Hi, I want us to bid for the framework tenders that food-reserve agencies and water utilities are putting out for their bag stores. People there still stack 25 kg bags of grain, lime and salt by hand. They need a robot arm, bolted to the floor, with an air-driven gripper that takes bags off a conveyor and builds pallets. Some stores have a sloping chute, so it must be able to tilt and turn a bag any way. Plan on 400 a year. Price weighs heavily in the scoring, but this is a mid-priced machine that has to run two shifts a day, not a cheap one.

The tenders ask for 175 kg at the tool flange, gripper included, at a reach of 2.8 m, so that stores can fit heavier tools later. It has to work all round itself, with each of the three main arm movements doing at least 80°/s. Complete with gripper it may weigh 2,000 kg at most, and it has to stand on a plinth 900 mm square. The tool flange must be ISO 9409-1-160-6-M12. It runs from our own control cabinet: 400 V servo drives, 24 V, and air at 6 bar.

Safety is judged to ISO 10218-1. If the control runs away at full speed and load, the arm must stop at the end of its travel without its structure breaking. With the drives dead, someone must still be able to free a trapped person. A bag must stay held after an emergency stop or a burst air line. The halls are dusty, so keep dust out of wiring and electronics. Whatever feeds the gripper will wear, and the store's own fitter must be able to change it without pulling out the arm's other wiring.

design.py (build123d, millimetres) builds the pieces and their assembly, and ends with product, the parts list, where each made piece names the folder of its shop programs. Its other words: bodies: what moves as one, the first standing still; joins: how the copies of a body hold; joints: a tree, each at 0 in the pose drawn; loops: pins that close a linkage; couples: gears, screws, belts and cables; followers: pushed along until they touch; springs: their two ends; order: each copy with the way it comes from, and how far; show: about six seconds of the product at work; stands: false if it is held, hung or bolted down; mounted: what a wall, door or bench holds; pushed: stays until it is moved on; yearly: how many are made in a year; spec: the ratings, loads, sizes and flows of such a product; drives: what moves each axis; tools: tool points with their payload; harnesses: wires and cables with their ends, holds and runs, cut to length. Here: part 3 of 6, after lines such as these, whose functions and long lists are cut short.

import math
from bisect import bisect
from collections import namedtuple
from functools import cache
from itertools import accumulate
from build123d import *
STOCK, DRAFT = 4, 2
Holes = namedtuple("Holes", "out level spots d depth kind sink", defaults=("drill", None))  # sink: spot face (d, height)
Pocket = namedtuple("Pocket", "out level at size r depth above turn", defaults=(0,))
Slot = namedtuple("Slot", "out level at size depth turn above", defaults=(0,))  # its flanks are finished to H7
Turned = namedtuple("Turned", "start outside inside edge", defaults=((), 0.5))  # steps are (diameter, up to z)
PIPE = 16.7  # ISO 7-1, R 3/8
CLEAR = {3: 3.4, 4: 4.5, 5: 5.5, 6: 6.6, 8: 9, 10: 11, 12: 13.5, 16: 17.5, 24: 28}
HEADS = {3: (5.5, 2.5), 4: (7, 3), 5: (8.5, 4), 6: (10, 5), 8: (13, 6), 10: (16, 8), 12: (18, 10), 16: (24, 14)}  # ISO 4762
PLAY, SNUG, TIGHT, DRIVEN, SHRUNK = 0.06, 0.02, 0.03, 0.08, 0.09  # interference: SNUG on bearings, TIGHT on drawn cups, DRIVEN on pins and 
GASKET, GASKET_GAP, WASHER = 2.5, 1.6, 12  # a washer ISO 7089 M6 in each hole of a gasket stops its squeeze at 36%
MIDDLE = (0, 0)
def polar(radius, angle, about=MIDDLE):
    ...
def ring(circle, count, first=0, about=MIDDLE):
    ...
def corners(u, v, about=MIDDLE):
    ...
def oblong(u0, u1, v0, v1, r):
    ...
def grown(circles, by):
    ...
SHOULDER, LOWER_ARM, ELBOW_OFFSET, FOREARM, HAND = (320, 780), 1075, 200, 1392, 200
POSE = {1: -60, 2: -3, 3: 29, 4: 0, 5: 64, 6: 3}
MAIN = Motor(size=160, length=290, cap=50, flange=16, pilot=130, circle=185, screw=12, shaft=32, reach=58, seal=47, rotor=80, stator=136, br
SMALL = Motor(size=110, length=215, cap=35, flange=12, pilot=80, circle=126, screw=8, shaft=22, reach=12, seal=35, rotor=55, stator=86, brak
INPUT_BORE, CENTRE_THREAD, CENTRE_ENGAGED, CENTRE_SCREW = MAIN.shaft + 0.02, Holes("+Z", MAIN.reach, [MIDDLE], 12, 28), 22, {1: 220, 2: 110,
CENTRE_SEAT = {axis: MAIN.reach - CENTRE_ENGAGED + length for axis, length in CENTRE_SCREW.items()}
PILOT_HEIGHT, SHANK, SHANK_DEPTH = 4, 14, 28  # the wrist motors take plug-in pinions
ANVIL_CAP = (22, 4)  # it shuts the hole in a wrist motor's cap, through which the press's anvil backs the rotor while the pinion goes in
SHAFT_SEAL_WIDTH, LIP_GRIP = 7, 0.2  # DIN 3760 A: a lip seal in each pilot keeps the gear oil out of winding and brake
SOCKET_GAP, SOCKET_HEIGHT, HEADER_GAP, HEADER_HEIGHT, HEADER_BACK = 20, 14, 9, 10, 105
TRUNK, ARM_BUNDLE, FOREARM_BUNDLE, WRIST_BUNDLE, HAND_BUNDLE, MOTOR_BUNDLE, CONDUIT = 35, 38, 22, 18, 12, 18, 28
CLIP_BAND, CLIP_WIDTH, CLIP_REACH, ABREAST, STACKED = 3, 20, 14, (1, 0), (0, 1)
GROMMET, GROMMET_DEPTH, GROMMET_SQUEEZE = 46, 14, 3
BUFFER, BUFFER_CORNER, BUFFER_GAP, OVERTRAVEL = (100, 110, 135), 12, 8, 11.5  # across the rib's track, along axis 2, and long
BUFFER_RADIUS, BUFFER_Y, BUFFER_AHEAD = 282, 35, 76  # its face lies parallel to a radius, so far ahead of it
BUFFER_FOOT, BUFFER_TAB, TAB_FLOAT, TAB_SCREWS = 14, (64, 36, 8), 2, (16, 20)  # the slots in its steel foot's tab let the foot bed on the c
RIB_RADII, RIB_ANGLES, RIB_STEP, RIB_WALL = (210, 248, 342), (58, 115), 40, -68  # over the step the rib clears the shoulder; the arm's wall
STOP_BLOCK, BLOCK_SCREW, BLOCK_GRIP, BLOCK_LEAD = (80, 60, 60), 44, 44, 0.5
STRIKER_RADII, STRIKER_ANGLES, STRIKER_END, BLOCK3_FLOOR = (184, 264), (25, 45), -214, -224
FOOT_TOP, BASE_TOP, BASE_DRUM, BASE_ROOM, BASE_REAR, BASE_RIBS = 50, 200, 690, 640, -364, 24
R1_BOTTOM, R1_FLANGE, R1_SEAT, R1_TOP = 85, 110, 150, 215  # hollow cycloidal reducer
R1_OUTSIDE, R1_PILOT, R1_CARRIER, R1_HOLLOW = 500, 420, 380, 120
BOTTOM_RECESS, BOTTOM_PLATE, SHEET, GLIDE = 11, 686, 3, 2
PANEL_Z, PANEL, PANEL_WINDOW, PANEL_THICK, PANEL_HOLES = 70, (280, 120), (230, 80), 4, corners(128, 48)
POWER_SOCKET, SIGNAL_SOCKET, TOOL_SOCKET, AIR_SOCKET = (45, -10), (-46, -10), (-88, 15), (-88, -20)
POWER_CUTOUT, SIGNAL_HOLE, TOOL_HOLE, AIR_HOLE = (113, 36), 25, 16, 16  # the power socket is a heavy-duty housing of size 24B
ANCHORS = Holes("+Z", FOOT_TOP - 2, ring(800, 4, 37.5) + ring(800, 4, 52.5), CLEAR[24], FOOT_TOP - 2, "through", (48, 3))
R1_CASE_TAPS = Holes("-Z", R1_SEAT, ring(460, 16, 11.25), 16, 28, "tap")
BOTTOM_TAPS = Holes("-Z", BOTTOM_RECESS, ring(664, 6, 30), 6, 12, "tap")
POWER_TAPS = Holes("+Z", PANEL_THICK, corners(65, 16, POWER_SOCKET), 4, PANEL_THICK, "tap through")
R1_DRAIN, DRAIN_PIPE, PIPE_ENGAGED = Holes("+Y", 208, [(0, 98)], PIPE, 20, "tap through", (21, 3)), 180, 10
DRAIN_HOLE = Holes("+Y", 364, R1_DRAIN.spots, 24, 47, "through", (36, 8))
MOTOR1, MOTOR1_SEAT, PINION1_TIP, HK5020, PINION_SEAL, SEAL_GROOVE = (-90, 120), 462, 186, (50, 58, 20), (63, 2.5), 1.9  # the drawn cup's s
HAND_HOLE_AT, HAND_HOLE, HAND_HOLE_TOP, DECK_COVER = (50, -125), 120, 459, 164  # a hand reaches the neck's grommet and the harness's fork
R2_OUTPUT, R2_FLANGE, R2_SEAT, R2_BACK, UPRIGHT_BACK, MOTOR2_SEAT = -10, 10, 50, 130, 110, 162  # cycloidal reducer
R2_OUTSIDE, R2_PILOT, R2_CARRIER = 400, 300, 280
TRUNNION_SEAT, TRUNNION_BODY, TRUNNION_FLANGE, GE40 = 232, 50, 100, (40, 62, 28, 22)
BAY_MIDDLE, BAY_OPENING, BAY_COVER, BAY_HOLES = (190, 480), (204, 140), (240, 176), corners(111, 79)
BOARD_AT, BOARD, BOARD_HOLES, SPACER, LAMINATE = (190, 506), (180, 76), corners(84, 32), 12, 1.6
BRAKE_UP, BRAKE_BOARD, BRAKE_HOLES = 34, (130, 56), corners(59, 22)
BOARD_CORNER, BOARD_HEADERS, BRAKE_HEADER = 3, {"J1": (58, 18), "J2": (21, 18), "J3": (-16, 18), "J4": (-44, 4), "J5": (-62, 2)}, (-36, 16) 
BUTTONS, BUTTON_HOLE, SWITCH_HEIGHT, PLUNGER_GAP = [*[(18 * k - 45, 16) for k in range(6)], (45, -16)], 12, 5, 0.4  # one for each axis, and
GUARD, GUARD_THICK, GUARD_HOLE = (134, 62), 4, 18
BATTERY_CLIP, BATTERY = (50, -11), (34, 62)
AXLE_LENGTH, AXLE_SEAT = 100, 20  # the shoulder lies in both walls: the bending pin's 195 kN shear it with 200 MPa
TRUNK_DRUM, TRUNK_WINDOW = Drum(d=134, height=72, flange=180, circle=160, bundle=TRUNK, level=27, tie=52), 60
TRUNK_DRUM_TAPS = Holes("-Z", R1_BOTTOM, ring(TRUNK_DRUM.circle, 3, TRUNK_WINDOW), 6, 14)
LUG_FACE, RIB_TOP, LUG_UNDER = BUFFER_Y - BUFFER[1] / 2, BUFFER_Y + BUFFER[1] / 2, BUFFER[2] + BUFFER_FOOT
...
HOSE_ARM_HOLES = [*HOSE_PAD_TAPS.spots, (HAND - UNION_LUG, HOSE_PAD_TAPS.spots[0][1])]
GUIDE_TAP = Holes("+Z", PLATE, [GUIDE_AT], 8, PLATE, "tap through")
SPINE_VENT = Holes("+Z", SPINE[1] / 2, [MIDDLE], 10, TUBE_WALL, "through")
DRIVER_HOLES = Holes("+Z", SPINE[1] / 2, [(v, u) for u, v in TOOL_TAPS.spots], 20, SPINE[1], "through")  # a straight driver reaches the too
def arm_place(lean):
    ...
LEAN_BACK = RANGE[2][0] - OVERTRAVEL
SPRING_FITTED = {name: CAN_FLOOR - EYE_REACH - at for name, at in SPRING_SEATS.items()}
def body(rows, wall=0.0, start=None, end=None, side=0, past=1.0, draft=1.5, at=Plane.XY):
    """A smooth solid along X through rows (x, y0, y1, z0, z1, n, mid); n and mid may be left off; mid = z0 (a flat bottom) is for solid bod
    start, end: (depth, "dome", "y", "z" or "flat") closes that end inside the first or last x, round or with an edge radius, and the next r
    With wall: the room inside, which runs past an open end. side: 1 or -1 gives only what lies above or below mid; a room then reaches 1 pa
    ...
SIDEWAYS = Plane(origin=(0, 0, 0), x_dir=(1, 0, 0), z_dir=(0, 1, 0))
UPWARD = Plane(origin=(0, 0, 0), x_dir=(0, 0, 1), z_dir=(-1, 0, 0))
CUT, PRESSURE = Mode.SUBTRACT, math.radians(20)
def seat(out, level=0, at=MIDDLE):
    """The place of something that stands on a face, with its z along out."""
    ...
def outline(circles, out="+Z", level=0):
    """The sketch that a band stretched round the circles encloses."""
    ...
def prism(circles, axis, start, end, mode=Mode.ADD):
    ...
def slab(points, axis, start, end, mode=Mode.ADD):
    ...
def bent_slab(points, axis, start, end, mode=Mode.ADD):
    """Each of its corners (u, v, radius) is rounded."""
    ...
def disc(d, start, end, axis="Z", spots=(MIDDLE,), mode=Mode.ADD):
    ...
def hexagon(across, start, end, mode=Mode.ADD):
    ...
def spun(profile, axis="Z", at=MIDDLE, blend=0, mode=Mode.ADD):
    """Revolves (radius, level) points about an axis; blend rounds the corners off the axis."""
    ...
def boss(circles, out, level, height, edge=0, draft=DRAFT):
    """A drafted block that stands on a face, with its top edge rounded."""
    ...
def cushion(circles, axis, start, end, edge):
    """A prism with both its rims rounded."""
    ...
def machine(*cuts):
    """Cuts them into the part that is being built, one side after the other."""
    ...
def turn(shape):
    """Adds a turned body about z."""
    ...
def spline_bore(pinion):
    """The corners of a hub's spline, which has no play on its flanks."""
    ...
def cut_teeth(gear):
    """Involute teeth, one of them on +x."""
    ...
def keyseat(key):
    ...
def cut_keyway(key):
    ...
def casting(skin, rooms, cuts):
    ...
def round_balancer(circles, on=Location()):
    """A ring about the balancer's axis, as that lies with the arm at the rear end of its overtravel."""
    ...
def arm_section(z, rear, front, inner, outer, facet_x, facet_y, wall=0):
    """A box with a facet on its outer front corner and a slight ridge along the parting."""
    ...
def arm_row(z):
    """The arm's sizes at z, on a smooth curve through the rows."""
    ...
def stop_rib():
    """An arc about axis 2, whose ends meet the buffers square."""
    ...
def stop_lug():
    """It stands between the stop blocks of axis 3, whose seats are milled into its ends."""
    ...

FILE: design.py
@cache
def arm_skin():
    last = ARM_ROWS[-1]
    crown = [(LOWER_ARM + up, -half, half, last[3], last[4] + (ARM_CROWN - last[4]) * up / ARM_HEAD, last[5] * half / ARM_HEAD, last[6] * half / ARM_HEAD * (1 - up / 330))
             for half, up in (polar(ARM_HEAD, angle) for angle in (0, 17, 34, 50, 65, 80))]
    step = lambda x: (x, STEP_Z - x * math.tan(math.radians(STEP_SLOPE)))
    with BuildPart() as skin:
        loft([arm_section(*row) for row in [arm_row(z) for z in range(20, LOWER_ARM - 20, 59)] + crown])
        slab([step(-220), step(220), (220, -20), (-220, -20)], "Y", -400, 0, CUT)
        add(body(FOOT_ROWS, start=(98, "y"), at=UPWARD))
        slab([(EAR_RELIEF, 140), (-220, 190), (-220, -320), *ROD_RELIEF], "Y", -300, PIVOT_FACE + 8, CUT)
        add(cushion([(*PIVOT, 50), (-60, PIVOT[1], 80)], "Y", PIVOT_FACE + 10, -34, 8))
        fillet(skin.edges(Select.NEW), 12)
        disc(70, PIVOT_FACE - STOCK, PIVOT_FACE + 20, "Y", [PIVOT])
        spun([(0, -60), (158, -60), (158, R2_OUTPUT + 10), (0, R2_OUTPUT + 11)], "Y")
        fillet(skin.edges(Select.NEW), 12)
        add(round_balancer(ARM_HOLLOW, arm_place(LEAN_BACK)), mode=CUT)
        fillet(skin.edges(Select.NEW).sort_by(SortBy.LENGTH)[-2:], 6)
        add(stop_rib())
        fillet(skin.edges(Select.NEW), 8)
        spun([(0, -250), (146, -250), (146, R3_OUTPUT + 10), (0, R3_OUTPUT + 16)], "Y", ELBOW)
        fillet(skin.edges(Select.NEW), 12)
        add(stop_lug())
        add(boss([(*ARM_PAD_TAP.spots[0], 27)], "+X", 140, ARM_PAD_TAP.level + STOCK - 140))
        disc(40, FOOT_CLIP_TAP.level - STOCK, -170, "Y", [FOOT_CLIP])
        for taps in (ARM_BOSS_TAPS, ARM_LOW_BOSS_TAP):
            disc(40, taps.level - STOCK, taps.level + 26, "Y", taps.spots)
    return skin.part


@cache
def arm_rooms():
    with BuildPart() as rooms:
        loft([arm_section(*arm_row(z), ARM_WALL) for z in range(175, 1020, 60)])
        slab([(-250, 890), (-238, 826), (-170, 760), (-170, 1100), (-258, 1100)], "X", -250, 250, CUT)  # thick wall behind reducer 3 and the stops
        slab([(RIB_WALL, 160), (0, 160), (0, 440), (-52, 440), (RIB_WALL, RIB_RADII[2])], "X", -250, 250, CUT)
        add(round_balancer(grown(ARM_HOLLOW, HOLLOW_WALL), arm_place(LEAN_BACK)), mode=CUT)
        disc(50, 152, 200, "X", ARM_PAD_TAP.spots, CUT)
        disc(36, BLOCK3_FLOOR - BLOCK3_TAPS.depth - 14, -200, "Y", BLOCK3_TAPS.spots, CUT)
        prism(oblong(-75, 55, -258, -202, 20), "Z", 84, 200)  # the harness enters under the step
        add(cushion([(95, 190, 30), (-35, 190, 30), (-35, -60, 30), (80, -60, 30)], "Y", -152, -74, 12))
        add(cushion([(10, -20, 60), (*CORE_HOLE, 48)], "Y", -104, -56, 10))
        add(cushion([(0, 60, 30), (-92, 60, 30), (-92, -80, 30), (0, -80, 30)], "Y", -98, -52, 10))
        disc(PIVOT_SEAT - 2 * STOCK, PIVOT_FACE - 10, PIVOT_FACE + 66, "Y", [PIVOT])
        disc(84, -170, -80, "Y", [CORE_HOLE])
        add(boss([(*ELBOW, HEAD_POCKET / 2 + 5)], "+Y", -410, 410 + HEAD_FLOOR, 8))
        disc(40, HEAD_CLIP_TAP.level - STOCK, HEAD_FLOOR + 5, "Y", [HEAD_CLIP], CUT)
    return rooms.part


def make_lower_arm():
    return casting(arm_skin(), arm_rooms(), ARM_CUTS)


def sideways(rows, **ends):
    """A sculpted body along x that parts on y = 0."""
    return body([(x, -z1, -z0, *rest) for x, z0, z1, *rest in rows], at=SIDEWAYS, **ends)


def striker():
    """A sector about axis 3, whose flanks meet the stop blocks square."""
    (near, far), (first, last), r = STRIKER_RADII, STRIKER_ANGLES, 8
    sector = [(*polar(r, angle + turn, polar(radius, angle)), r + 3) for radius, angle, turn in ((near + r, first, 90), (far - r, first, 90), (far - r, last, -90), (near + r, last, -90))]
    return boss(sector, "-Y", 0, -STRIKER_END, 4, 1)


def top_pad():
    (x, y), (length, width) = TOP_PAD.at, (size - 2 * STOCK for size in TOP_PAD.size)
    with BuildPart() as pad:
        add([boss(oblong(x - length / 2, x + length / 2, 290, TOP_PAD.level + STOCK, 14), out, y, width / 2, 8, 1.5) for out in ("+Y", "-Y")])
    return pad.part


@cache
def elbow_skin():
    lean, pad = 300 * math.tan(math.radians(DRAFT)), oblong(*[-MAIN.size / 2, MAIN.size / 2] * 2, 24)
    with BuildPart() as skin:
        prism(GEAR_CASE, "X", CASE_REAR - 20, CASE_FRONT + 1)
        fillet(skin.edges().group_by(Axis.X)[-1], 26)
        slab([(CASE_FRONT, 0), (CASE_FRONT - lean, 300), (CASE_REAR - STOCK, 300), (CASE_REAR - STOCK, -300), (CASE_FRONT - lean, -300)], "Z", 0, 450, Mode.INTERSECT)
        loft([outline(grown(pad, by), "+Y", y) for by, y in ((4, MOTOR3_SEAT - 1), (18, 95), (23, 300))], ruled=True, mode=CUT)  # room for motor 3
        add(sideways(BARREL_ROWS))
        spun([(0, 178), (108, 178), (127, 212), (125, NOSE + STOCK), (0, NOSE + 8)], "X", AXIS4, 10)
        spun([(0, R3_SEAT - STOCK), (176, R3_SEAT - STOCK), (178, -116), (126, R3_BACK + 30), (0, R3_BACK + 30)], "Y")
        prism(pad, "Y", -90, MOTOR3_SEAT + STOCK)
        prism([(*ELBOW_GAUGE.spots[0], 18), (0, -140, 50)], "Y", ELBOW_GAUGE.level, ELBOW_GAUGE.level + ELBOW_GAUGE.depth)
        add(boss([(160, 112, 36), (40, 175, 44), (-40, 135, 44)], "-Y", 0, -ELBOW_GAUGE.level))
        add(striker())
        add(top_pad())
        fillet(skin.edges(Select.NEW), 8)
        add(boss([(*CREST_CLIP_TAP.spots[0], 22)], "+Z", 300, CREST_CLIP_TAP.level + STOCK - 300))
        add(boss([(*FLANK_CLIP_TAP.spots[0], 22)], "+Y", 70, FLANK_CLIP_TAP.level + STOCK - 70))
    return skin.part


@cache
def elbow_rooms():
    with BuildPart() as rooms:
        prism(GEAR_ROOM, "X", CASE_REAR - 25, -108)
        spun([(0, -120), (131, -120), (131, -98), (104, -98), (104, -96), (86, -96), (86, FRONT_BEARING_AT + STOCK), (101, FRONT_BEARING_AT + STOCK), (101, NOSE + 20), (0, NOSE + 20)], "X", AXIS4)
        loft([outline([(0, 208, 100), (0, 272, 80)], "+X", -48), outline([(0, 203, 97), (0, 216, 92)], "+X", 165)])
        spun([(0, R3_SEAT - 10), (R3_PILOT / 2 - STOCK, R3_SEAT - 10), (R3_PILOT / 2 - STOCK, R3_STEP - 2), (R3_TAIL / 2 + 3, R3_STEP - 2), (R3_TAIL / 2 + 3, R3_BACK + 2),
              (50, R3_BACK + 2), (50, MOTOR3_SEAT + 10), (0, MOTOR3_SEAT + 10)], "Y")
    return rooms.part


def make_elbow_housing():
    return casting(elbow_skin(), elbow_rooms(), ELBOW_CUTS)


@cache
def gear_plate_skin():
    return boss(GEAR_CASE, "-X", CASE_REAR + STOCK, GEAR_PLATE + 2 * STOCK)


def make_gear_plate():
    return casting(gear_plate_skin(), [], PLATE_CUTS)


@cache
def dome_skin():
    with BuildPart() as skin:
        add(boss(grown(GEAR_CASE, -1), "-X", PLATE_BACK + STOCK, DOME_FLANGE + 1 + STOCK, 2))
        add(boss(DOME, "-X", PLATE_BACK, DOME_HEIGHT, 84))
        fillet(skin.edges(Select.NEW), 5)
        prism([(*DOME_ENTRY, 31), (PLATE_BACK - 4, DOME_ENTRY[1] - 30, 3), (PLATE_BACK - 4, DOME_ENTRY[1] + 30, 3)], "Z", DOME_SILL, 140)
    return skin.part


@cache
def dome_rooms():
    return boss(grown(DOME, 0.4 - COVER_WALL), "-X", PLATE_BACK + 10, DOME_HEIGHT + 10 - COVER_WALL, 84 - COVER_WALL)


def make_elbow_dome():
    return casting(dome_skin(), dome_rooms(), DOME_CUTS)


def tube_rooms():
    with BuildPart() as rooms:
        spun(TUBE_ROOM)
    return rooms.part


def make_forearm_tube():
    with BuildPart() as piece:
        turn(TUBE_TURNED)
        add(tube_rooms(), mode=CUT)
        machine(keyseat(KEY4), TAB_SLOT, TUBE_GAUGE, TUBE_HOLES, *TUBE_CUTS)
    return piece.part


def extender_body(stock=0):
    """The waisted spacer with a spigot at each end; with stock, its casting."""
    rim, rear, front = TUBE_FLANGE / 2, TUBE_FRONT, EXTENDER_FRONT
    with BuildPart() as piece:
        spun([(0, rear - 6 - 2 * stock), (rim, rear - 6 - stock), *EXTENDER_WAIST, (rim, front + 6 + stock), (0, front + 6 + 2 * stock)])
        fillet([edge for edge in piece.edges().filter_by(GeomType.CIRCLE) if rear < edge.center().Z < front], 24)
        if not stock:
            for z, out, spigot in ((rear, -1, (SPIGOT - PLAY) / 2), (front, 1, (WRIST_SPIGOT - PLAY) / 2)):
                spun([(spigot - 1, z + 6 * out), (spigot, z + 5 * out), (spigot, z), (rim - 1, z), (rim + 1, z - 2 * out), (rim + 1, z + 6 * out)], mode=CUT)
    return piece.part

def extender_rooms():
    with BuildPart() as rooms:
        spun([(0, TUBE_FRONT - 30), (EXTENDER_BORE / 2, TUBE_FRONT - 30), (EXTENDER_BORE / 2, 790), (76, 852), (96, 912), (90, EXTENDER_HOLES.level - 2), (0, EXTENDER_HOLES.level - 2)])
        disc(EXTENDER_EYE, TUBE_FRONT, EXTENDER_FRONT + 30)
    return rooms.part


def make_forearm_extender():
    return casting(extender_body(), extender_rooms(), EXTENDER_CUTS)


@cache
def wrist_skin():
    with BuildPart() as skin:
        add(sideways(WRIST_ROWS, end=(121, "z")))
        slab([(200, GEAR_FACE + STOCK), (WRIST_REAR - 2, GEAR_FACE + STOCK), (WRIST_REAR - 6, 0), (WRIST_REAR - 2.5, WIRE_FACE - STOCK), (200, WIRE_FACE - STOCK)], "Z", -200, 200, Mode.INTERSECT)
    return skin.part


@cache
def wrist_rooms():
    with BuildPart() as rooms:
        add(sideways(WRIST_ROWS, wall=WRIST_WALL, end=(121, "z")))
        prism(oblong(WRIST_REAR + WRIST_BACK_WALL, 200, WIRE_FACE + 10, GEAR_FACE - 20, 6), "Z", -200, 200, Mode.INTERSECT)
        slab([(x - 12, z) for x, z in THROAT], "Y", WIRE_FLOOR, CHEEK_FLOOR - 1, CUT)  # the wall round the fork
        slab(corners(500, 200), "Y", CHEEK_FLOOR - 12, CHEEK_FLOOR - 1, CUT)  # between the oil and the motor
        prism(oblong(MOTOR5[0] - 76, MOTOR5[0] + 66, -78, 78, 12), "Y", CHEEK_FLOOR - 20, CHEEK_FLOOR - 1, CUT)
        disc(28, WIRE_FACE, WIRE_FACE + 20, "Y", WIRE_COVER_TAPS.spots, CUT)
        slab(THROAT, "Y", -FORK, FORK)
        prism(GEAR_CHAMBER, "Y", CHEEK_FLOOR - 1, GEAR_FACE + 10)
        for pad in (oblong(-340, 50, -72, 72, 12), oblong(-353, -320, -25, 25, 10)):  # for the bearings and the motor plate
            prism(pad, "Y", CHEEK_FLOOR - 2, CHEEK_FLOOR + STOCK, CUT)
        prism(oblong(MOTOR5[0] - 57, MOTOR5[0] + 57, -57, 57, 10), "Y", 60, GEAR_FACE)
        prism(oblong(MOTOR5[0] - 67, MOTOR5[0], -18, 18, 4), "Y", 60, GEAR_FACE + 10)  # way in for the motor's sockets
        prism(WIRE_CHAMBER, "Y", WIRE_FACE - 10, WIRE_FLOOR)
        disc(20, WIRE_FACE - STOCK, WIRE_FLOOR, "Y", CHEEK_CLIP_TAP.spots, CUT)
        for side in (1, -1):
            disc(154, side * (FORK + 2), side * (CHEEK_FLOOR + STOCK), "Y", mode=CUT)
        disc(114, -CHEEK_FLOOR - 10, CHEEK_FLOOR + 10, "Y")
        disc(38, WRIST_REAR - 20, WRIST_REAR + 36, "X")
    return rooms.part


def make_wrist_housing():
    return casting(wrist_skin(), wrist_rooms(), WRIST_CUTS)


@cache
def gear_cover_skin():
    with BuildPart() as skin:
        add(boss(GEAR_COVER, "+Y", GEAR_FACE - STOCK, COVER + STOCK, 8))
        add(boss(grown(GEAR_BULGE, COVER_WALL), "+Y", GEAR_FACE + 10, GEAR_ROOF + NJ205[2] + COVER_WALL - GEAR_FACE - 10, 14))  # over the second wheel
    return skin.part


@cache
def gear_cover_rooms():
    return boss(GEAR_BULGE, "+Y", GEAR_FACE - 10, GEAR_ROOF - GEAR_FACE + 10, 2)


def make_gear_cover():
    return casting(gear_cover_skin(), gear_cover_rooms(), GEAR_COVER_CUTS + [WRIST_PLUGS])


@cache
def wire_cover_skin():
    return boss(WIRE_COVER, "-Y", WIRE_FACE + STOCK, WIRE_DOME + STOCK, 20)


@cache
def wire_cover_rooms():
    with BuildPart() as rooms:
        add(boss(grown(WIRE_COVER, -8), "-Y", WIRE_FACE + STOCK, WIRE_DOME + STOCK - COVER_WALL, 14))
        disc(20, WIRE_FACE - WIRE_DOME, WIRE_FACE + STOCK, "Y", WIRE_COVER_TAPS.spots, mode=CUT)
    return rooms.part


def make_wire_cover():
    return casting(wire_cover_skin(), wire_cover_rooms(), WIRE_COVER_CUTS)


@cache
def tilt_skin():
    with BuildPart() as skin:
        spun([(0, TILT_REAR - 7), (90, TILT_REAR - STOCK), (97, 20), (TILT_RADIUS, 90), (TILT_RADIUS, TILT_FRONT + STOCK), (0, TILT_FRONT + 8)], "X", blend=3)
        for out in ("+Y", "-Y"):
            add(boss([(0, 0, 68)], out, 0, TILT_HALF + 5))
        add(boss(oblong(104, TILT_FRONT - 1, 20, HOSE_PAD.level + STOCK + 2, 8), "+Y", 0, TILT_HALF + 5))
        slab(corners(200, TILT_HALF), "Z", -200, 200, Mode.INTERSECT)
    return skin.part


@cache
def tilt_rooms():
    with BuildPart() as rooms:
        spun([(0, TILT_REAR + 20), (82, TILT_REAR + 20), (88, 20), (95, 90), (95, 112), (71, 132), (71, TILT_FRONT + 20), (0, TILT_FRONT + 20)], "X")
        slab(corners(200, TILT_HALF - 13), "Z", -200, 200, Mode.INTERSECT)
        disc(104, -TILT_HALF, TILT_HALF, "Y", mode=CUT)  # bosses behind the two pins
        prism(oblong(-58, 58, -58, 58, 12), "X", TILT_REAR - 20, R6_BACK)
        prism(oblong(-68, 0, -22, 22, 4), "X", -20, R6_BACK)  # way in for the motor's sockets
    return rooms.part


def make_tilting_body():
    return casting(tilt_skin(), tilt_rooms(), TILT_CUTS)


# ---- Turned pieces
def turned(shape, *cuts):
    with BuildPart() as piece:
        turn(shape)
        machine(*cuts)
    return piece.part


def make_cable_tube():
    return turned(CABLE_TUBE)


def make_stop_pin():
    return turned(SWING_PIN, SWING_PIN_HOLE)


def make_guide_rod():
    return turned(GUIDE_ROD)


def make_piston_rod():
    return turned(PISTON_ROD, ROD_VENT)


def make_piston():
    return turned(PISTON)


def make_guide_ring():
    return turned(GUIDE_RING)


def make_trunnion():
    return turned(TRUNNION_PIN, TRUNNION_HOLES)


def make_ear_spacer():
    return turned(EAR_SPACER)


def make_pivot_shaft():
    return turned(PIVOT_SHAFT)


def make_guide_tube():
    return turned(GUIDE_TUBE)


def make_hose_post():
    return turned(HOSE_POST)


def make_hollow_pin():
    return turned(HOLLOW_PIN, HOLLOW_PIN_HOLES, WRIST_DRUM_TAPS)


def make_tool_flange():
    return turned(TOOL_FLANGE, TOOL_TAPS, TOOL_DOWEL, R6_CARRIER_HOLES, TOOL_GAUGE)


def make_top_plate():
    return turned(TOP_PLATE, *TOP_PLATE_CUTS)


def make_claw_shaft():
    return turned(CLAW_BAR)


def make_clevis_pin():
    return turned(CLEVIS_PIN)


def tube(bore, outside, length):
    with BuildPart() as piece:
        with BuildSketch():
            Circle(outside / 2)
            Circle(bore / 2, mode=CUT)
        extrude(amount=length)
    return piece.part


def make_setting_ring():
    with BuildPart() as piece:
        turn(RING_BLANK)
        disc(RING_BORE, 0, NJ205[2], spots=[(ECCENTRIC, 0)], mode=CUT)
        machine(RING_MARK)
    return piece.part


def make_preload_shim():
    return tube(*SHIM)


def coil(length, wire, outer, **winding):  # the room that the coils take; neighbours are wound in opposite hands
    return tube(outer - 2 * wire, outer, length)


def make_outer_spring():
    return coil(SPRING_FITTED["outer"], **SPRINGS["outer"])


def make_middle_spring():
    return coil(SPRING_FITTED["middle"], **SPRINGS["middle"])


def make_inner_spring():
    return coil(SPRING_FITTED["inner"], **SPRINGS["inner"])


# ---- Cable drums
def drum_wall(drum):
    """The middle of the wall at its foot and at its rim. It leans away from the flange."""
    lean = math.copysign(math.tan(math.radians(DRAFT)), drum.d - drum.flange)
    return [((drum.d - drum.wall) / 2 + lean * (z - drum.level), z) for z in (0, drum.height)]


def drum_shell(drum):
    (foot, bottom), (rim, top) = drum_wall(drum)
    half = math.copysign(drum.wall / 2, drum.flange - drum.d)
    with BuildPart() as shell:
        spun([(foot - half, bottom), (drum.flange / 2, bottom), (drum.flange / 2, drum.wall), (foot + half, drum.wall), (rim + half, top), (rim - half, top)], blend=drum.wall / 3)
    return shell.part.rotate(Axis.Z, 135)


def cable_drum(drum, taps):
    """Past its strap the bundle turns in to the axis through a window."""
    r = drum.d / 2
    with BuildPart() as piece:
        add(drum_shell(drum))
        with BuildSketch(Plane(seat("+X", r / 3, (0, drum.level)))):
            RectangleRounded(1.2 * r, drum.bundle + 3, drum.bundle / 3)
            with Locations(*[(polar(r, drum.tie)[1], side * drum.bundle / 3) for side in (1, -1)]):
                RectangleRounded(2 * drum.wall, drum.wall, 1)  # slots for the strap
        extrude(amount=r, taper=-1, mode=CUT)
        disc(CLEAR[taps.d], 0, drum.wall, spots=ring(drum.circle, 3), mode=CUT)
    return piece.part


def make_trunk_drum():
    return cable_drum(TRUNK_DRUM, TRUNK_DRUM_TAPS)


def make_wrist_drum():
    return cable_drum(WRIST_DRUM, WRIST_DRUM_TAPS)


# ---- Gears
def wheel(blank, gear, key=None, cuts=(), on=None):
    with BuildPart() as piece:
        turn(blank)
        machine(*cuts)
        if key:
            cut_keyway(key)
        if on:
            slab(spline_bore(on), "Z", blank.start, blank.outside[-1][1], CUT)
        cut_teeth(gear)
    return piece.part


def make_wheel_4():
    return wheel(WHEEL4_BLANK, WHEEL4, KEY4)


def make_counter_wheel_4():
    return wheel(WHEEL4B_BLANK, WHEEL4B, on=PINION4B)


def make_countershaft_4():
    return wheel(COUNTER4_BLANK, PINION4B)


def make_pinion_4():
    return wheel(PINION4_BLANK, PINION4)


def make_wheel_5():
    return wheel(WHEEL5_BLANK, WHEEL5, cuts=[WHEEL5_HOLES])


def make_second_wheel_5():
    return wheel(WHEEL5B_BLANK, WHEEL5B, on=PINION5B)


def make_second_shaft_5():
    return wheel(SHAFT5B_BLANK, PINION5B)


def make_first_wheel_5():
    return wheel(WHEEL5C_BLANK, WHEEL5C, on=PINION5C)


def make_first_shaft_5():
    return wheel(SHAFT5C_BLANK, PINION5C)


def make_pinion_5():
    return wheel(PINION5_BLANK, PINION5)


# ---- Sheet, plate, tube and boards
def panel(size, thickness, holes, corner=8, cuts=()):
    """A flat piece: a rounded rectangle or a disc, with round holes given as (d, places)."""
    with BuildPart() as piece:
        with BuildSketch():
            RectangleRounded(*size, corner) if isinstance(size, tuple) else Circle(size / 2)
            for d, places in holes:
                with Locations(*places):
                    Circle(d / 2, mode=CUT)
        extrude(amount=thickness)
        machine(*cuts)
    return piece.part


def make_bottom_plate():
    return panel(BOTTOM_PLATE, SHEET, [(7, BOTTOM_TAPS.spots)])


def make_glide_disc():
    return panel(BOTTOM_PLATE, GLIDE, [(7, BOTTOM_TAPS.spots)])


def make_connector_plate():
    return panel(PANEL, PANEL_THICK, [(7, PANEL_HOLES), (SIGNAL_HOLE + 0.4, [SIGNAL_SOCKET]), (TOOL_HOLE + 0.4, [TOOL_SOCKET]), (AIR_HOLE + 0.4, [AIR_SOCKET])],
                 cuts=[Pocket("+Z", PANEL_THICK, POWER_SOCKET, POWER_CUTOUT, 3, PANEL_THICK + 1, 0), POWER_TAPS])


def make_service_cover():
    return panel(BAY_COVER, SHEET, [(7, BAY_HOLES), (BUTTON_HOLE, [(u, v + BRAKE_UP) for u, v in BUTTONS]),
                                    (CLEAR[3], [(u, v + BRAKE_UP) for u, v in BRAKE_HOLES]), (CLEAR[8], [BATTERY_CLIP])])


def make_button_guard():  # the caps lie 2.5 below its face
    return panel(GUARD, GUARD_THICK, [(CLEAR[3], BRAKE_HOLES), (GUARD_HOLE, BUTTONS[-1:])],
                 cuts=[Pocket("+Z", GUARD_THICK, (0, BUTTONS[0][1]), (GUARD_HOLE - 2 * BUTTONS[0][0], GUARD_HOLE), 8, GUARD_THICK + 1, 0)])


def make_deck_cover():
    return panel(DECK_COVER, SHEET, [(7, DECK_HOLES)])


def make_tilt_cover():
    return panel(TILT_COVER, SHEET, [(7, TILT_COVER_TAPS.spots)])


def make_motor_plate():
    with BuildPart() as piece:
        for part in MOTOR_PLATE:
            prism(part, "Z", 0, MOTOR_PLATE_THICK)
        machine(*MOTOR_PLATE_CUTS, *PLATE_BEARING_SEAT)
    return piece.part


def gasket(size, window, holes):
    return panel(size, GASKET, [(WASHER, holes)], cuts=[Pocket("+Z", GASKET, MIDDLE, window, 12, GASKET + 1, 0)])


def make_bottom_gasket():
    return panel(BOTTOM_PLATE, GASKET, [(WASHER, BOTTOM_TAPS.spots), (BASE_ROOM + 2, [MIDDLE])])


def make_deck_gasket():
    return panel(DECK_COVER, GASKET, [(WASHER, DECK_HOLES), (HAND_HOLE, [MIDDLE])])


def make_connector_gasket():
    return gasket(PANEL, PANEL_WINDOW, PANEL_HOLES)


def make_service_gasket():
    return gasket(BAY_COVER, BAY_OPENING, BAY_HOLES)


def make_tilt_gasket():
    return gasket(TILT_COVER, (SMALL.size + 6, SMALL.size + 6), TILT_COVER_TAPS.spots)


def make_wire_gasket():
    with BuildPart() as piece:
        prism(WIRE_COVER, "Z", 0, GASKET)
        prism(WIRE_CHAMBER, "Z", 0, GASKET, CUT)
        disc(WASHER, 0, GASKET, spots=WIRE_COVER_TAPS.spots, mode=CUT)
    return piece.part


def pegs(board, *headers):
    return [(x + side * (0.75 * pins - 3.65), 4.6 - board[1] / 2) for x, pins in headers for side in ((1, -1) if pins > 4 else (0,))]


def make_measurement_board():
    return panel(BOARD, LAMINATE, [(3.2, BOARD_HOLES), (3, pegs(BOARD, *BOARD_HEADERS.values()))], BOARD_CORNER)

def make_brake_board():
    return panel(BRAKE_BOARD, LAMINATE, [(3.2, BRAKE_HOLES), (3, pegs(BRAKE_BOARD, BRAKE_HEADER))], BOARD_CORNER)


def make_beam_cap():
    return panel(BEAM, SHEET, [], BOX_CORNER)


def make_valve_plate():
    return panel(VALVE_PLATE, VALVE_PLATE_THICK, [], cuts=[VALVE_TAPS])


def make_column():
    return tube(COLUMN - 2 * TUBE_WALL, COLUMN, COLUMN_HEAD.start - SPINE_TOP - FOOT_THICK)


def make_column_head():
    return turned(COLUMN_HEAD, HEAD_TAPS)


def make_column_foot():
    return panel(COLUMN_FOOT, FOOT_THICK, [(DRIVER_HOLES.d, [MIDDLE, *TOOL_TAPS.spots])], 20)


def make_beam_sleeve():
    return tube(CLEAR[10], SLEEVE, BEAM[1])


def box_tube(size, length, *cuts):
    with BuildPart() as piece:
        with BuildSketch(Plane.YZ):
            RectangleRounded(*size, BOX_CORNER)
            offset(amount=-TUBE_WALL, mode=CUT)
        extrude(amount=length / 2, both=True)
        machine(*cuts)
    return piece.part


def make_cross_beam():
    return box_tube(BEAM, BEAM_LENGTH, BEAM_HOLES)


def make_spine():
    return box_tube(SPINE, 2 * BEAM_Y - BEAM[0], SPINE_VENT, DRIVER_HOLES)


def make_hook():
    middle, top = HOOK_X + HOOK_LEG + HOOK_SLOT / 2, HOOK_TOP - HOOK_LEG - HOOK_SLOT / 2
    inner, slot, outer = HOOK_X + HOOK_LEG, HOOK_X + HOOK_LEG + HOOK_SLOT, HOOK_X + 2 * HOOK_LEG + HOOK_SLOT
    with BuildPart() as piece:
        with BuildSketch():
            with BuildLine():
                Polyline((HOOK_X, top), (HOOK_X, BEAM_TOP), (inner, BEAM_TOP), (inner, top))
                ThreePointArc((inner, top), (middle, top + HOOK_SLOT / 2), (slot, top))
                Line((slot, top), (slot, HOOK_PIN[1]))
                ThreePointArc((slot, HOOK_PIN[1]), (HOOK_PIN[0], HOOK_PIN[1] - HOOK_LEG / 2), (outer, HOOK_PIN[1]))
                Line((outer, HOOK_PIN[1]), (outer, top))
                ThreePointArc((outer, top), (middle, HOOK_TOP), (HOOK_X, top))
            make_face()
            with Locations(HOOK_PIN):
                Circle(PIN / 2, mode=CUT)
        extrude(amount=HOOK_THICK)
        machine(AIR_CLIP_TAP)
    return piece.part


def make_lever():
    with BuildPart() as piece:
        prism([FINGER_PATH[0], (*LEVER_PIN, 16)], "Z", 0, PLATE)
        disc(CLAW_BAR.outside[1][0] + 0.3, 0, PLATE, mode=CUT)
        disc(PIN, 0, PLATE, spots=[LEVER_PIN], mode=CUT)
    return piece.part


def make_finger():
    with BuildPart() as piece:
        for stretch in (FINGER_PATH, TINE_PATH):
            prism(stretch, "Z", 0, PLATE)
        disc(CLAW_BAR.outside[1][0] + 0.3, 0, PLATE, mode=CUT)
    return piece.part


def make_hose_arm():
    """Its leg is screwed to the tilting body and holds the union's ring; the arm carries the hose's clip."""
    middle = HOSE_ARM_HOLES[0][1]
    with BuildPart() as piece:
        with BuildSketch() as plan:
            with Locations((HOSE_LEG[0], middle)):
                Rectangle(HOSE_LEG[1] - HOSE_LEG[0], HOSE_ARM, align=(Align.MIN, Align.CENTER))
            with Locations((GUIDE_AT[0], middle)):
                Rectangle(HOSE_ARM, GUIDE_AT[1] - middle + CONDUIT, align=(Align.CENTER, Align.MIN))
            fillet(plan.vertices(), 10)
            with Locations(*HOSE_ARM_HOLES):
                Circle(CLEAR[8] / 2, mode=CUT)
        extrude(amount=PLATE)
        machine(GUIDE_TAP)
    return piece.part


# ---- Bought parts, to their catalogue sizes
@cache
def cap_screw(d, length):
    with BuildPart() as piece:
        spun([(0, -length), (d / 2 - 0.6, -length), (d / 2, 0.6 - length), (d / 2, 0), (HEADS[d][0] / 2, 0), (HEADS[d][0] / 2, 0.9 * d), (HEADS[d][0] / 2 - 0.1 * d, d), (0, d)])
        hexagon(HEADS[d][1], 0.45 * d, d, CUT)
    return piece.part


@cache
def button_screw(length=12):
    with BuildPart() as piece:
        spun([(0, -length), (2.4, -length), (3, 0.6 - length), (3, 0), (5.25, 0), (5.25, 0.5), (4.75, 1.3), (3.7, 2.4), (2.2, 3.3), (0, 3.3)])
        hexagon(4, 1.3, 3.3, CUT)
    return piece.part


def set_screw(d, length):
    with BuildPart() as piece:
        turn(Turned(-length, [(d, 0)]))
        hexagon(d / 2, -d / 2, 0, CUT)
    return piece.part


def shoulder_screw():
    with BuildPart() as piece:
        turn(SHOULDER_SCREW)
        hexagon(12, AXLE_LENGTH + 6, AXLE_LENGTH + 16, CUT)
    return piece.part


def anchor_bolt():  # M24 x 140: the length in the floor is left off
    with BuildPart() as piece:
        turn(Turned(-ANCHORS.level, [(24, 0), (44, 4)]))
        hexagon(36, 4, 19)
    return piece.part


@cache
def nut(d, across, height, stud=0):
    with BuildPart() as piece:
        hexagon(across, 0, height)
        disc(d, 3 * bool(stud), height, mode=CUT)
        if stud:
            disc(d, -stud, 0)
    return piece.part


@cache
def stiff_nut(d, across, height):
    return nut(d, across, height) + up(height) * tube(d, 0.85 * across, 0.3 * d)


@cache
def oil_plug():
    with BuildPart() as piece:
        turn(Turned(-12, [(16, 0), (22, 4)]))
        hexagon(8, -3, 4, CUT)
    return piece.part


def drain_cap():
    with BuildPart() as piece:
        hexagon(24, -PIPE_ENGAGED, 9)
        disc(PIPE, -PIPE_ENGAGED, 4, mode=CUT)
    return piece.part


def drain_grommet():
    return turned(Turned(-GROMMET_DEPTH, [(DRAIN_HOLE.d + 0.6, 0), (DRAIN_HOLE.d + 8, 3)], [(PIPE - 0.4, 3)]))


@cache
def dowel(d, length):
    return turned(Turned(0, [(d, length)], edge=0.4))


def parallel_key(key):
    with BuildPart() as piece:
        with BuildSketch(Plane.YZ.offset(key.shaft / 2 - keyseat(key).depth)):
            with Locations((0, key.middle)):
                SlotOverall(key.length - 0.1, key.width - 0.02, rotation=90)
        extrude(amount=key.height)
    return piece.part


@cache
def inner_ring(size):
    return tube(size[0], size[0] + 0.32 * (size[1] - size[0]), size[2])


@cache
def outer_ring(size):
    """With its balls or rollers, which stand back from the faces."""
    race, rim = size[0] + 0.32 * (size[1] - size[0]) + 0.05, size[0] + 0.7 * (size[1] - size[0])
    return turned(Turned(0, [(size[1], size[2])], [(rim, 0.4), (race, size[2] - 0.4), (rim, size[2])], 0))


@cache
def ribbed_ring(size, inner):
    """A ring of an NJ bearing. The outer one carries the rollers, which stop against the inner one's rib."""
    race, rib, rim = (size[0] + part * (size[1] - size[0]) for part in (0.24, 0.36, 0.7))
    land = size[2] / 5
    if inner:
        return turned(Turned(0, [(rib, land - 0.1), (race, size[2])], [(size[0], size[2])], 0))
    return turned(Turned(0, [(size[1], size[2])], [(rim, land), (race + 0.05, size[2] - land), (rim, size[2])], 0))


def plain_bearing(inner, sphere=53):
    """A ring of the spherical plain bearing, about its middle."""
    with BuildPart() as piece:
        Cylinder(GE40[1] / 2, GE40[2] if inner else GE40[3])
        Sphere((sphere - PLAY * inner) / 2, mode=Mode.INTERSECT if inner else CUT)
        disc(GE40[0], -GE40[2], GE40[2], mode=CUT)
    return piece.part


def needle_bearing(size):
    return tube(size[0] + 0.04, size[1], size[2])


def slotted_ring(bore, outside, thick, gap=0, notches=0):
    with BuildPart() as piece:
        add(tube(bore, outside, thick))
        if gap:
            slab(corners(outside / 2, gap / 2, (outside / 2, 0)), "Z", 0, thick, CUT)
        if notches:
            with PolarLocations(outside / 2, notches):
                Box(10, 12, 3 * thick, mode=CUT)
    return piece.part


def lock_washer():
    """One tab lies in the tube's slot, and one is bent into a notch of the nut."""
    bore, outside, thick = LOCK_WASHER
    with BuildPart() as piece:
        add(tube(bore + 0.2, outside, thick))
        prism(oblong(bore / 2 - LOCK_TAB[1], outside / 2 - 2, -LOCK_TAB[0] / 2, LOCK_TAB[0] / 2, 1), "Z", 0, thick)
        prism(oblong(outside / 2 - 4, LOCKNUT[1] / 2 - 2.8, -5.8, 5.8, 0.5), "Z", 0, thick)
        prism(oblong(LOCKNUT[1] / 2 - 4.8, LOCKNUT[1] / 2 - 2.8, -5.8, 5.8, 0.5), "Z", -6, thick)
    return piece.part


def button_cap():
    """It is pushed into the cover; a finger flexes its crown, and the plunger works the switch."""
    lip, neck, foot, crown = BUTTON_HOLE / 2 + 0.75, BUTTON_HOLE / 2 + 0.4, SWITCH_HEIGHT + PLUNGER_GAP - SPACER, SHEET + 1.5
    with BuildPart() as piece:
        spun([(0, foot), (2.5, foot), (2.5, SHEET), (4.5, SHEET), (4.5, -1), (lip, -1), (lip, 0), (neck, 0), (neck, SHEET), (8, SHEET), (7.5, crown), (0, crown)])
    return piece.part


@cache
def o_ring(bore, cord):
    with BuildPart() as piece:
        Torus((bore + cord) / 2, cord / 2)
    return piece.part


@cache
def buffer(d, height, stud, length):
    return turned(Turned(-length, [(stud, 0), (d, height)], edge=1))


def rest_pad():
    with BuildPart() as piece:
        add(boss(oblong(-23, 23, -23, 23, 10), "+Z", 0, 24, 5, 5))
        machine(Holes("+Z", PAD_GRIP, [MIDDLE], CLEAR[8], PAD_GRIP, "through", (16, 24)))
    return piece.part


def stop_block():
    """Its screw stands on the origin, and its face looks along +y."""
    with BuildPart() as piece:
        prism(oblong(-STOP_BLOCK[0] / 2, STOP_BLOCK[0] / 2, BLOCK_SCREW - STOP_BLOCK[1], BLOCK_SCREW, 6), "Z", 0, STOP_BLOCK[2])
        machine(Holes("+Z", BLOCK_GRIP, [MIDDLE], CLEAR[10], BLOCK_GRIP, "through", (18, STOP_BLOCK[2])))
    return piece.part


def buffer_section():
    return oblong(-BUFFER[0] / 2, BUFFER[0] / 2, -BUFFER[1] / 2, BUFFER[1] / 2, BUFFER_CORNER)


def buffer_block():
    with BuildPart() as piece:
        prism(buffer_section(), "Z", BUFFER_FOOT, LUG_UNDER)
    return piece.part


def buffer_foot():
    """It is bonded to the block and stands on the origin; its tab lies in a seat in the lug's side."""
    seat_y, (width, length, thick), (apart_x, down) = BUFFER_TAPS.level - BUFFER_Y, BUFFER_TAB, TAB_SCREWS
    with BuildPart() as piece:
        prism(buffer_section(), "Z", 0, BUFFER_FOOT)
        bent_slab([(width / 2, 0, 0), (-width / 2, 0, 0), (-width / 2, -length, BUFFER_CORNER), (width / 2, -length, BUFFER_CORNER)], "Y", seat_y - thick, seat_y)
        machine(*[Slot("+Y", seat_y, (x, -down), (CLEAR[8] + 2 * TAB_FLOAT, CLEAR[8]), thick + 1, 90) for x in (apart_x, -apart_x)])
    return piece.part


def sealing_cap(d, width):
    return turned(Turned(-width, [(d + 0.3, 0)], [(d - 6, -3), (0, 0)]))


def clip_eye(bore, beside=0, above=0):
    """How far from its screw and how high a clip holds a bundle; a twin clip's second eye lies beside or above the first."""
    pitch = bore + CLIP_BAND - 1
    return bore / 2 + CLIP_REACH + beside * pitch, bore / 2 + CLIP_BAND + 0.5 + above * pitch


@cache
def clip(bore, twin=None):
    """A lined P-clip: its screw stands on the origin, the bundle runs along y."""
    eyes = [clip_eye(bore), clip_eye(bore, *twin)] if twin else [clip_eye(bore)]
    with BuildPart() as piece:
        slab([(-9, -CLIP_WIDTH / 2), (eyes[-1][0], -CLIP_WIDTH / 2), (eyes[-1][0], CLIP_WIDTH / 2), (-9, CLIP_WIDTH / 2)], "Z", 0, CLIP_BAND)
        disc(bore + 2 * CLIP_BAND, -CLIP_WIDTH / 2, CLIP_WIDTH / 2, "Y", eyes)
        disc(bore, -CLIP_WIDTH, CLIP_WIDTH, "Y", eyes, CUT)
        disc(CLEAR[8], 0, CLIP_BAND, mode=CUT)
    return piece.part


@cache
def grommet(bore):
    return turned(Turned(-GROMMET_DEPTH, [(GROMMET + min(GROMMET_SQUEEZE, (GROMMET - bore) / 5), 0), (GROMMET + 10, 5)], [(bore, 5)], 1))


def edge_grommet():
    """It fills the dome's slot, up to the gear plate."""
    with BuildPart() as piece:
        add(grommet(FOREARM_BUNDLE))
        for half, start, end in (((GROMMET + GROMMET_SQUEEZE) / 2, -GROMMET_DEPTH, 0), (GROMMET / 2, 0, 5)):
            slab(corners(DOME_SLOT.depth / 2, half, (DOME_SLOT.depth / 2, 0)), "Z", start, end)
        disc(FOREARM_BUNDLE, -GROMMET_DEPTH, 5, mode=CUT)
    return piece.part


def outlet(bore=0):
    """A square flange: blank, or with a split block that grips the conduit."""
    with BuildPart() as piece:
        add(panel((OUTLET, OUTLET), OUTLET_THICK, [(CLEAR[5], OUTLET_HOLES)], 7))
        if bore:
            add(boss(oblong(-OUTLET / 2, OUTLET / 2, -OUTLET / 2, OUTLET / 2, 7), "+Z", OUTLET_THICK, OUTLET_HEIGHT - OUTLET_THICK, 3))
            disc(bore, 0, OUTLET_HEIGHT, mode=CUT)
            disc(9.5, OUTLET_THICK, OUTLET_HEIGHT, spots=OUTLET_HOLES, mode=CUT)
    return piece.part


def bulkhead(d):
    return turned(Turned(-16, [(d, 0), (d + 7, 3), (d - 2, 20)], [(0, 8), (d - 6, 20)]))


def power_socket():
    with BuildPart() as piece:
        prism(oblong(-70, 70, -21.5, 21.5, 4), "Z", 0, 4)
        prism(oblong(-60, 60, -21, 21, 5), "Z", 4, 28)
        prism(oblong(-55.5, 55.5, -17, 17, 3), "Z", -10, 0)
        prism(oblong(-55.5, 55.5, -17, 17, 3), "Z", 14, 28, CUT)
        disc(CLEAR[4], 0, 4, spots=[(u - POWER_SOCKET[0], v - POWER_SOCKET[1]) for u, v in POWER_TAPS.spots], mode=CUT)
    return piece.part


# A motor's flange face lies on z = 0, its shaft points up z, and its sockets stand on its +x side.
def motor_block(motor, start, end):
    prism(oblong(-motor.size / 2, motor.size / 2, -motor.size / 2, motor.size / 2, motor.size / 7), "Z", start, end)
    with PolarLocations(0, 4):
        add(boss(oblong(*[motor.circle / math.sqrt(8) - motor.screw, motor.size] * 2, motor.screw), "+Z", start - 1, -motor.flange - start + 1, draft=0), mode=CUT)


def motor_sockets(motor, z, sizes):
    for side, d in zip((-1, 1), sizes):
        disc(d + 6, motor.size / 2 - 1, motor.size / 2 + 4, "X", [(side * SOCKET_GAP, z)])
        disc(d, motor.size / 2, motor.size / 2 + SOCKET_HEIGHT, "X", [(side * SOCKET_GAP, z)])


def motor_bays(motor):
    """Along z: the back of the housing, the front of the brake, the back and the front of the stator."""
    back = motor.cap - motor.length
    return back, back + motor.brake, back + motor.brake + 26, -motor.flange - 20


@cache
def motor_housing(motor, sockets=None):
    back, brake, rear, front = motor_bays(motor)
    with BuildPart() as piece:
        motor_block(motor, back, 0)
        turn(Turned(-1, [(motor.pilot - PLAY, PILOT_HEIGHT)]))
        disc(CLEAR[motor.screw], -motor.flange, 0, spots=ring(motor.circle, 4, 45), mode=CUT)
        spun([(motor.pilot / 2 + 3, 0), (motor.pilot / 2 + 7, 0), (motor.pilot / 2 + 7, -2.4), (motor.pilot / 2 + 3, -2.4)], mode=CUT)
        disc(motor.stator, rear - 6, front + 6, mode=CUT)
        disc(motor.size - 34, back, brake, mode=CUT)
        disc(2 * motor.shaft, brake, -8, mode=CUT)
        disc(motor.shaft + 0.4, -8, PILOT_HEIGHT, mode=CUT)
        disc(motor.seal, PILOT_HEIGHT - SHAFT_SEAL_WIDTH, PILOT_HEIGHT, mode=CUT)
        if sockets == "round":
            motor_sockets(motor, back + 20, (17, 12))
        if sockets == "headers":
            with Locations(*[(motor.size / 2 + HEADER_HEIGHT / 2, side * HEADER_GAP, -HEADER_BACK) for side in (1, -1)]):
                Box(HEADER_HEIGHT, 12, 16)
    return piece.part


@cache
def motor_cap(motor):
    back = motor_bays(motor)[0]
    with BuildPart() as piece:
        add(cushion(oblong(-motor.size / 2, motor.size / 2, -motor.size / 2, motor.size / 2, 0.47 * motor.size), "Z", -motor.length, back, 4))
        disc(motor.size / 2, 6 - motor.length, back, mode=CUT)
        disc(10, -motor.length, 5 - motor.length, spots=ring(0.8 * motor.size, 4, 45), mode=CUT)
        if motor.size == MAIN.size:
            motor_sockets(motor, back - motor.cap / 2, (40, 12))
            prism(oblong(30, motor.size / 2, -50, 38, 6), "Z", 5 - motor.length, back - 5)
        else:
            disc(ANVIL_CAP[0], -motor.length, back, mode=CUT)
    return piece.part


@cache
def motor_rotor(motor):
    back, brake, rear, front = motor_bays(motor)
    with BuildPart() as piece:
        turn(Turned(back - 22, [(16, back), (motor.shaft, rear), (motor.rotor, front), (motor.shaft, motor.reach)]))
        if motor.size == MAIN.size:
            slab(corners(4, 5, (motor.shaft / 2 - 1, 0)), "Z", 14, motor.reach - 4)
            machine(CENTRE_THREAD)
        else:
            disc(SHANK, motor.reach - SHANK_DEPTH - 1, motor.reach, mode=CUT)
    return piece.part


@cache
def motor_insides(motor):
    """Stator, the two bearings, brake and resolver."""
    back, brake, rear, front = motor_bays(motor)
    rings = {"stator": (motor.rotor + 1.6, motor.stator, rear, front), "front bearing": (motor.shaft + PLAY, 2 * motor.shaft, -22, -8),
             "rear bearing": (motor.shaft + PLAY, 2 * motor.shaft, brake + 12, rear - 0.2), "brake": (motor.shaft + 1, motor.size - 34, back, brake), "resolver": (16.6, 52, back - 22, back)}
    return {name: turned(Turned(start, [(outside, end)], [(bore, end)])) for name, (bore, outside, start, end) in rings.items()}


@cache
def shaft_seal(motor):
    """Its open side faces the oil, and its lip presses on the shaft."""
    shaft, rim, back = motor.shaft / 2, motor.seal / 2, PILOT_HEIGHT - SHAFT_SEAL_WIDTH
    with BuildPart() as piece:
        spun([(shaft + 1, back), (rim, back), (rim, PILOT_HEIGHT), (rim - 2, PILOT_HEIGHT), (rim - 2, back + 2), (shaft + 2.5, back + 2),
              (shaft + 2, back + 6), (shaft + 0.8, back + 6), (shaft - LIP_GRIP, back + 5)])
    return piece.part


def through(holes, start, end, d=None, about=MIDDLE, sink=None):
    """The holes of a bought unit, built along z, that match a casting's."""
    return Holes("+Z" if end > start else "-Z", end, [(u - about[0], v - about[1]) for u, v in holes.spots], d or CLEAR[holes.d], abs(end - start), "drill", sink)


R2_CASE_THREADS = through(R2_CASE_HOLES, R2_FLANGE, R2_SEAT, 16, SHOULDER)
R3_CARRIER_THREADS = through(R3_CARRIER_HOLES, R3_OUTPUT + 32, R3_OUTPUT, 16, ELBOW)
R6_MOTOR_THREADS = Holes("-Z", R6_BACK, ring(SMALL.circle, 4, 45), 8, 16)
R6_CARRIER_THREADS = through(R6_CARRIER_HOLES, R6_OUTPUT - 20, R6_OUTPUT, 10)


def reducer_1_case():
    return turned(Turned(R1_BOTTOM + 2, [(420, R1_FLANGE), (R1_OUTSIDE, R1_SEAT), (R1_PILOT - PLAY, 196)], [(R1_CARRIER + PLAY, 120), (400 + PLAY, 170), (R1_CARRIER + PLAY, 196)]),
                  through(R1_CASE_TAPS, R1_FLANGE, R1_SEAT), R1_DRAIN)


def reducer_1_carrier():
    with BuildPart() as piece:
        turn(Turned(R1_BOTTOM, [(R1_CARRIER - PLAY, 120.05), (400, 169.95), (R1_CARRIER - PLAY, R1_TOP)], [(R1_HOLLOW, R1_TOP)]))
        machine(through(R1_CARRIER_TAPS, R1_BOTTOM, R1_TOP), Holes("+Z", R1_TOP, [MOTOR1], 52, R1_TOP - PINION1_TIP + 4), TRUNK_DRUM_TAPS)
        spun(corners(1.65, SEAL_GROOVE, (sum(PINION_SEAL) / 2, R1_TOP)), at=MOTOR1, mode=CUT)
    return piece.part


def reducer_2_case():
    return turned(Turned(R2_FLANGE, [(R2_OUTSIDE, R2_SEAT), (R2_PILOT - PLAY, R2_BACK)], [(250 + PLAY, 40), (270 + PLAY, 100), (250 + PLAY, R2_BACK)]), R2_CASE_THREADS)


def reducer_2_carrier():
    return turned(Turned(R2_OUTPUT, [(R2_CARRIER - PLAY, R2_FLANGE - 1), (250, 40.05), (270, 99.95), (250, R2_BACK)], [(50, R2_BACK)]),
                  through(R2_CARRIER_TAPS, R2_OUTPUT, R2_BACK - 17, sink=(26, 17)))


def reducer_3_case():
    return turned(Turned(R3_FLANGE - 16, [(R3_PILOT, R3_FLANGE), (R3_OUTSIDE, R3_SEAT), (R3_PILOT - PLAY, R3_STEP), (R3_TAIL, R3_BACK)], [(226 + PLAY, -185), (250 + PLAY, -140), (200 + PLAY, R3_BACK)]),
                  through(R3_CASE_TAPS, R3_FLANGE, R3_SEAT))


def reducer_3_carrier():
    return turned(Turned(R3_OUTPUT, [(R3_CARRIER - PLAY, R3_FLANGE - 17), (226, -184.95), (250, -140.05), (200, R3_BACK)], [(50, R3_BACK)]), R3_CARRIER_THREADS)


def reducer_6_case():
    with BuildPart() as piece:
        turn(Turned(R6_BACK, [(R6_PILOT - PLAY, TILT_FRONT), (2 * TILT_RADIUS, R6_FLANGE)], [(SMALL.pilot, R6_BACK + 14), (R6_CARRIER + PLAY, 135), (126 + PLAY, 162), (R6_CARRIER + PLAY, R6_FLANGE)]))
        slab(corners(TILT_HALF, 120), "Z", R6_BACK, R6_FLANGE, Mode.INTERSECT)
        machine(through(R6_CASE_TAPS, TILT_FRONT, R6_FLANGE), R6_MOTOR_THREADS)
    return piece.part

def reducer_6_carrier():
    return turned(Turned(R6_BACK + 15, [(R6_CARRIER, 135.05), (126, 161.95), (R6_CARRIER, R6_OUTPUT)], [(20, R6_OUTPUT - 10), (0, R6_OUTPUT - 5), (R6_RECESS, R6_OUTPUT)]), R6_CARRIER_THREADS)


@cache
def input_gear(axis, length, journal=0):
    stem = [(40, length - 53), (journal, length - 26)] if journal else [(30, length - 24)]
    with BuildPart() as piece:
        turn(Turned(12, [(48, MAIN.reach + 10), *stem, (48, length)], [(INPUT_BORE, MAIN.reach), (CLEAR[CENTRE_THREAD.d], CENTRE_SEAT[axis]), (20, length)]))
        slab(corners(4.2, 5, (MAIN.shaft / 2 - 1, 0)), "Z", 12, MAIN.reach, CUT)
    return piece.part


def plug_in_gear():
    return turned(Turned(SMALL.reach - SHANK_DEPTH, [(SHANK + SNUG, SMALL.reach), (18, 56)]))


def cylinder_ports():
    return [-CYLINDER_EYE - 14, -CYLINDER_EYE - CYLINDER_BODY + 14]


@cache
def cylinder_barrel():
    half, top, bottom = CYLINDER / 2, -CYLINDER_EYE, -CYLINDER_EYE - CYLINDER_BODY
    with BuildPart() as piece:
        for z in (top - 28, bottom):
            prism(oblong(-half, half, -half, half, 6), "Z", z, z + 28)
        disc(CYLINDER_BORE + 6, bottom, top)
        disc(11, bottom, top, spots=corners(19, 19))
        prism([(0, 0, 13), (-16, top - 2, 4), (16, top - 2, 4)], "Y", -CLEVIS / 2, CLEVIS / 2)
        slab(corners(30, HOOK_THICK / 2 + 0.4), "Z", top, 20, CUT)
        disc(PIN, -CLEVIS, CLEVIS, "Y", mode=CUT)
        disc(BANJO, half - 1, half + BANJO + 2, "X", [(0, z) for z in cylinder_ports()])
        disc(12, half + BANJO, half + BANJO + 18, "X", [(0, cylinder_ports()[0])])  # non-return valve on the port that shuts the claw
        disc(7, half + BANJO + 17, half + BANJO + 22, "X", [(0, cylinder_ports()[0])])  # its vent button
        disc(4, *cylinder_ports()[::-1], spots=[(half + BANJO - 3, 0)])  # its pilot pipe, from the port that opens the claw
        disc(CYLINDER_BORE, top - 58 - STROKE, top - 30, mode=CUT)
        disc(CYLINDER_ROD + PLAY, bottom, top - 30, mode=CUT)
    return piece.part


@cache
def cylinder_rod():
    crown = CYLINDER_SHUT - CYLINDER_EYE - 30
    with BuildPart() as piece:
        turn(Turned(44, [(CYLINDER_ROD, crown - 28), (CYLINDER_BORE - PLAY, crown)]))
        prism([(0, 0, 13), (9, 44, 4), (-9, 44, 4)], "Y", -CLEVIS / 2, CLEVIS / 2)
        hexagon(19, 48, 55)
        slab(corners(30, PLATE / 2 + 0.4), "Z", -20, 36, CUT)
        disc(PIN, -CLEVIS, CLEVIS, "Y", mode=CUT)
    return piece.part


@cache
def pillow_block():
    with BuildPart() as piece:
        prism(oblong(-70, 70, -17, 17, 8), "Z", BLOCK_HEIGHT - BLOCK_FOOT, BLOCK_HEIGHT)
        prism([(0, 0, 34), (36, 26, 3), (-36, 26, 3)], "Y", -11, 11)
        spun([(0, -20), (19, -20), (19, -7.55), (20.03, -7.55), (20.03, 7.55), (19, 7.55), (19, 20), (0, 20)], "Y", mode=CUT)
        disc(CLEAR[10], 0, BLOCK_HEIGHT, spots=ring(BLOCK_BOLTS, 2), mode=CUT)
    return piece.part


INSERT_THREAD = Holes("+X", 17, [(0, 14.3)], 6, 5)


@cache
def pillow_insert():
    return turned(Turned(-18, [(34, -7.5), (40, 7.5), (34, 18)], [(CLAW_SHAFT, 18)]), INSERT_THREAD)


LUG_THREAD = Holes("+X", HOSE_PAD.level, [(HOSE_ARM_HOLES[-1][1], UNION_LUG)], 8, 15)


def union_ports(level):
    with BuildPart() as ports:
        disc(14, UNION_SHAFT / 2 + 8, UNION_PORT, "X", [(side * PORT_GAP, level) for side in (1, -1)])
    return ports.part


def union_shaft():
    with BuildPart() as piece:
        turn(Turned(UNION_END - 4, [(UNION_PILOT - PLAY, UNION_END), (COLUMN, UNION_COLLAR), (UNION_SHAFT, -160), (UNION_SHAFT + 8, -60), (UNION_SHAFT, TOP_PLATE.start),
                                    (UNION_PILOT - PLAY, TOP_PLATE.start + 4)]))
        add(union_ports(UNION_OUTLET))
        disc(CLEAR[12], UNION_END, TOP_PLATE.start, spots=UNION_BOLTS, mode=CUT)
    return piece.part


def union_ring():
    """With the lug that keeps it from turning."""
    top, (y, z), half = TOP_PLATE.start - 2, LUG_THREAD.spots[0], 11
    with BuildPart() as piece:
        turn(Turned(UNION_COLLAR + 1, [(COLUMN, top)], [(UNION_SHAFT + PLAY, -160.05), (UNION_SHAFT + 8 + PLAY, -59.95), (UNION_SHAFT + PLAY, top)]))
        pad = oblong(LUG_THREAD.level - 2 * half, LUG_THREAD.level, y - half, y + half, 2)
        prism([*pad[:2], (*polar(COLUMN / 2, 46), 9), pad[3]], "Z", z - half, z + half)
        add(spin(INLET_ANGLE) * union_ports(UNION_INLET))
        machine(LUG_THREAD)
    return piece.part


VALVE_OUTLETS, VALVE_INLETS = [(-36 + 18 * k, 14) for k in range(4)], [(0, 10), (0, 32)]


def valve():
    """A 5/2 valve on a manifold with four outlets to each side; air and the solenoid's plug come from below."""
    with BuildPart() as piece:
        prism(oblong(-VALVE[0] / 2, VALVE[0] / 2, -VALVE[1] / 2, VALVE[1] / 2, 4), "Z", 0, VALVE[2])
        prism(oblong(-14, 14, -52, 52, 3), "Z", VALVE[2], VALVE[2] + 28)
        disc(13, -VALVE[0] / 2 - 10, VALVE[0] / 2 + 10, "X", VALVE_OUTLETS)
        disc(14, -VALVE[1] / 2 - 10, 0, "Y", VALVE_INLETS)
        disc(CLEAR[6], 0, VALVE[2], spots=VALVE_TAPS.spots, mode=CUT)
    return piece.part


# ---- Where the units stand
def meshed(angle, gear, mate, toward):
    """The turn of a mate that lies toward an angle from a gear, so that tooth meets gap."""
    return toward + 180 + 180 / mate.teeth + (toward - angle) * gear.teeth / mate.teeth


def spin(angle):
    return Rot(0, 0, angle)


def up(z):
    return Pos(0, 0, z)


TURN4B = meshed(0, WHEEL4, PINION4B, COUNTER4_ANGLE)
TURN5B = meshed(POSE[5], WHEEL5, PINION5B, 180)
TURN5C = meshed(TURN5B, WHEEL5B, PINION5C, 180)
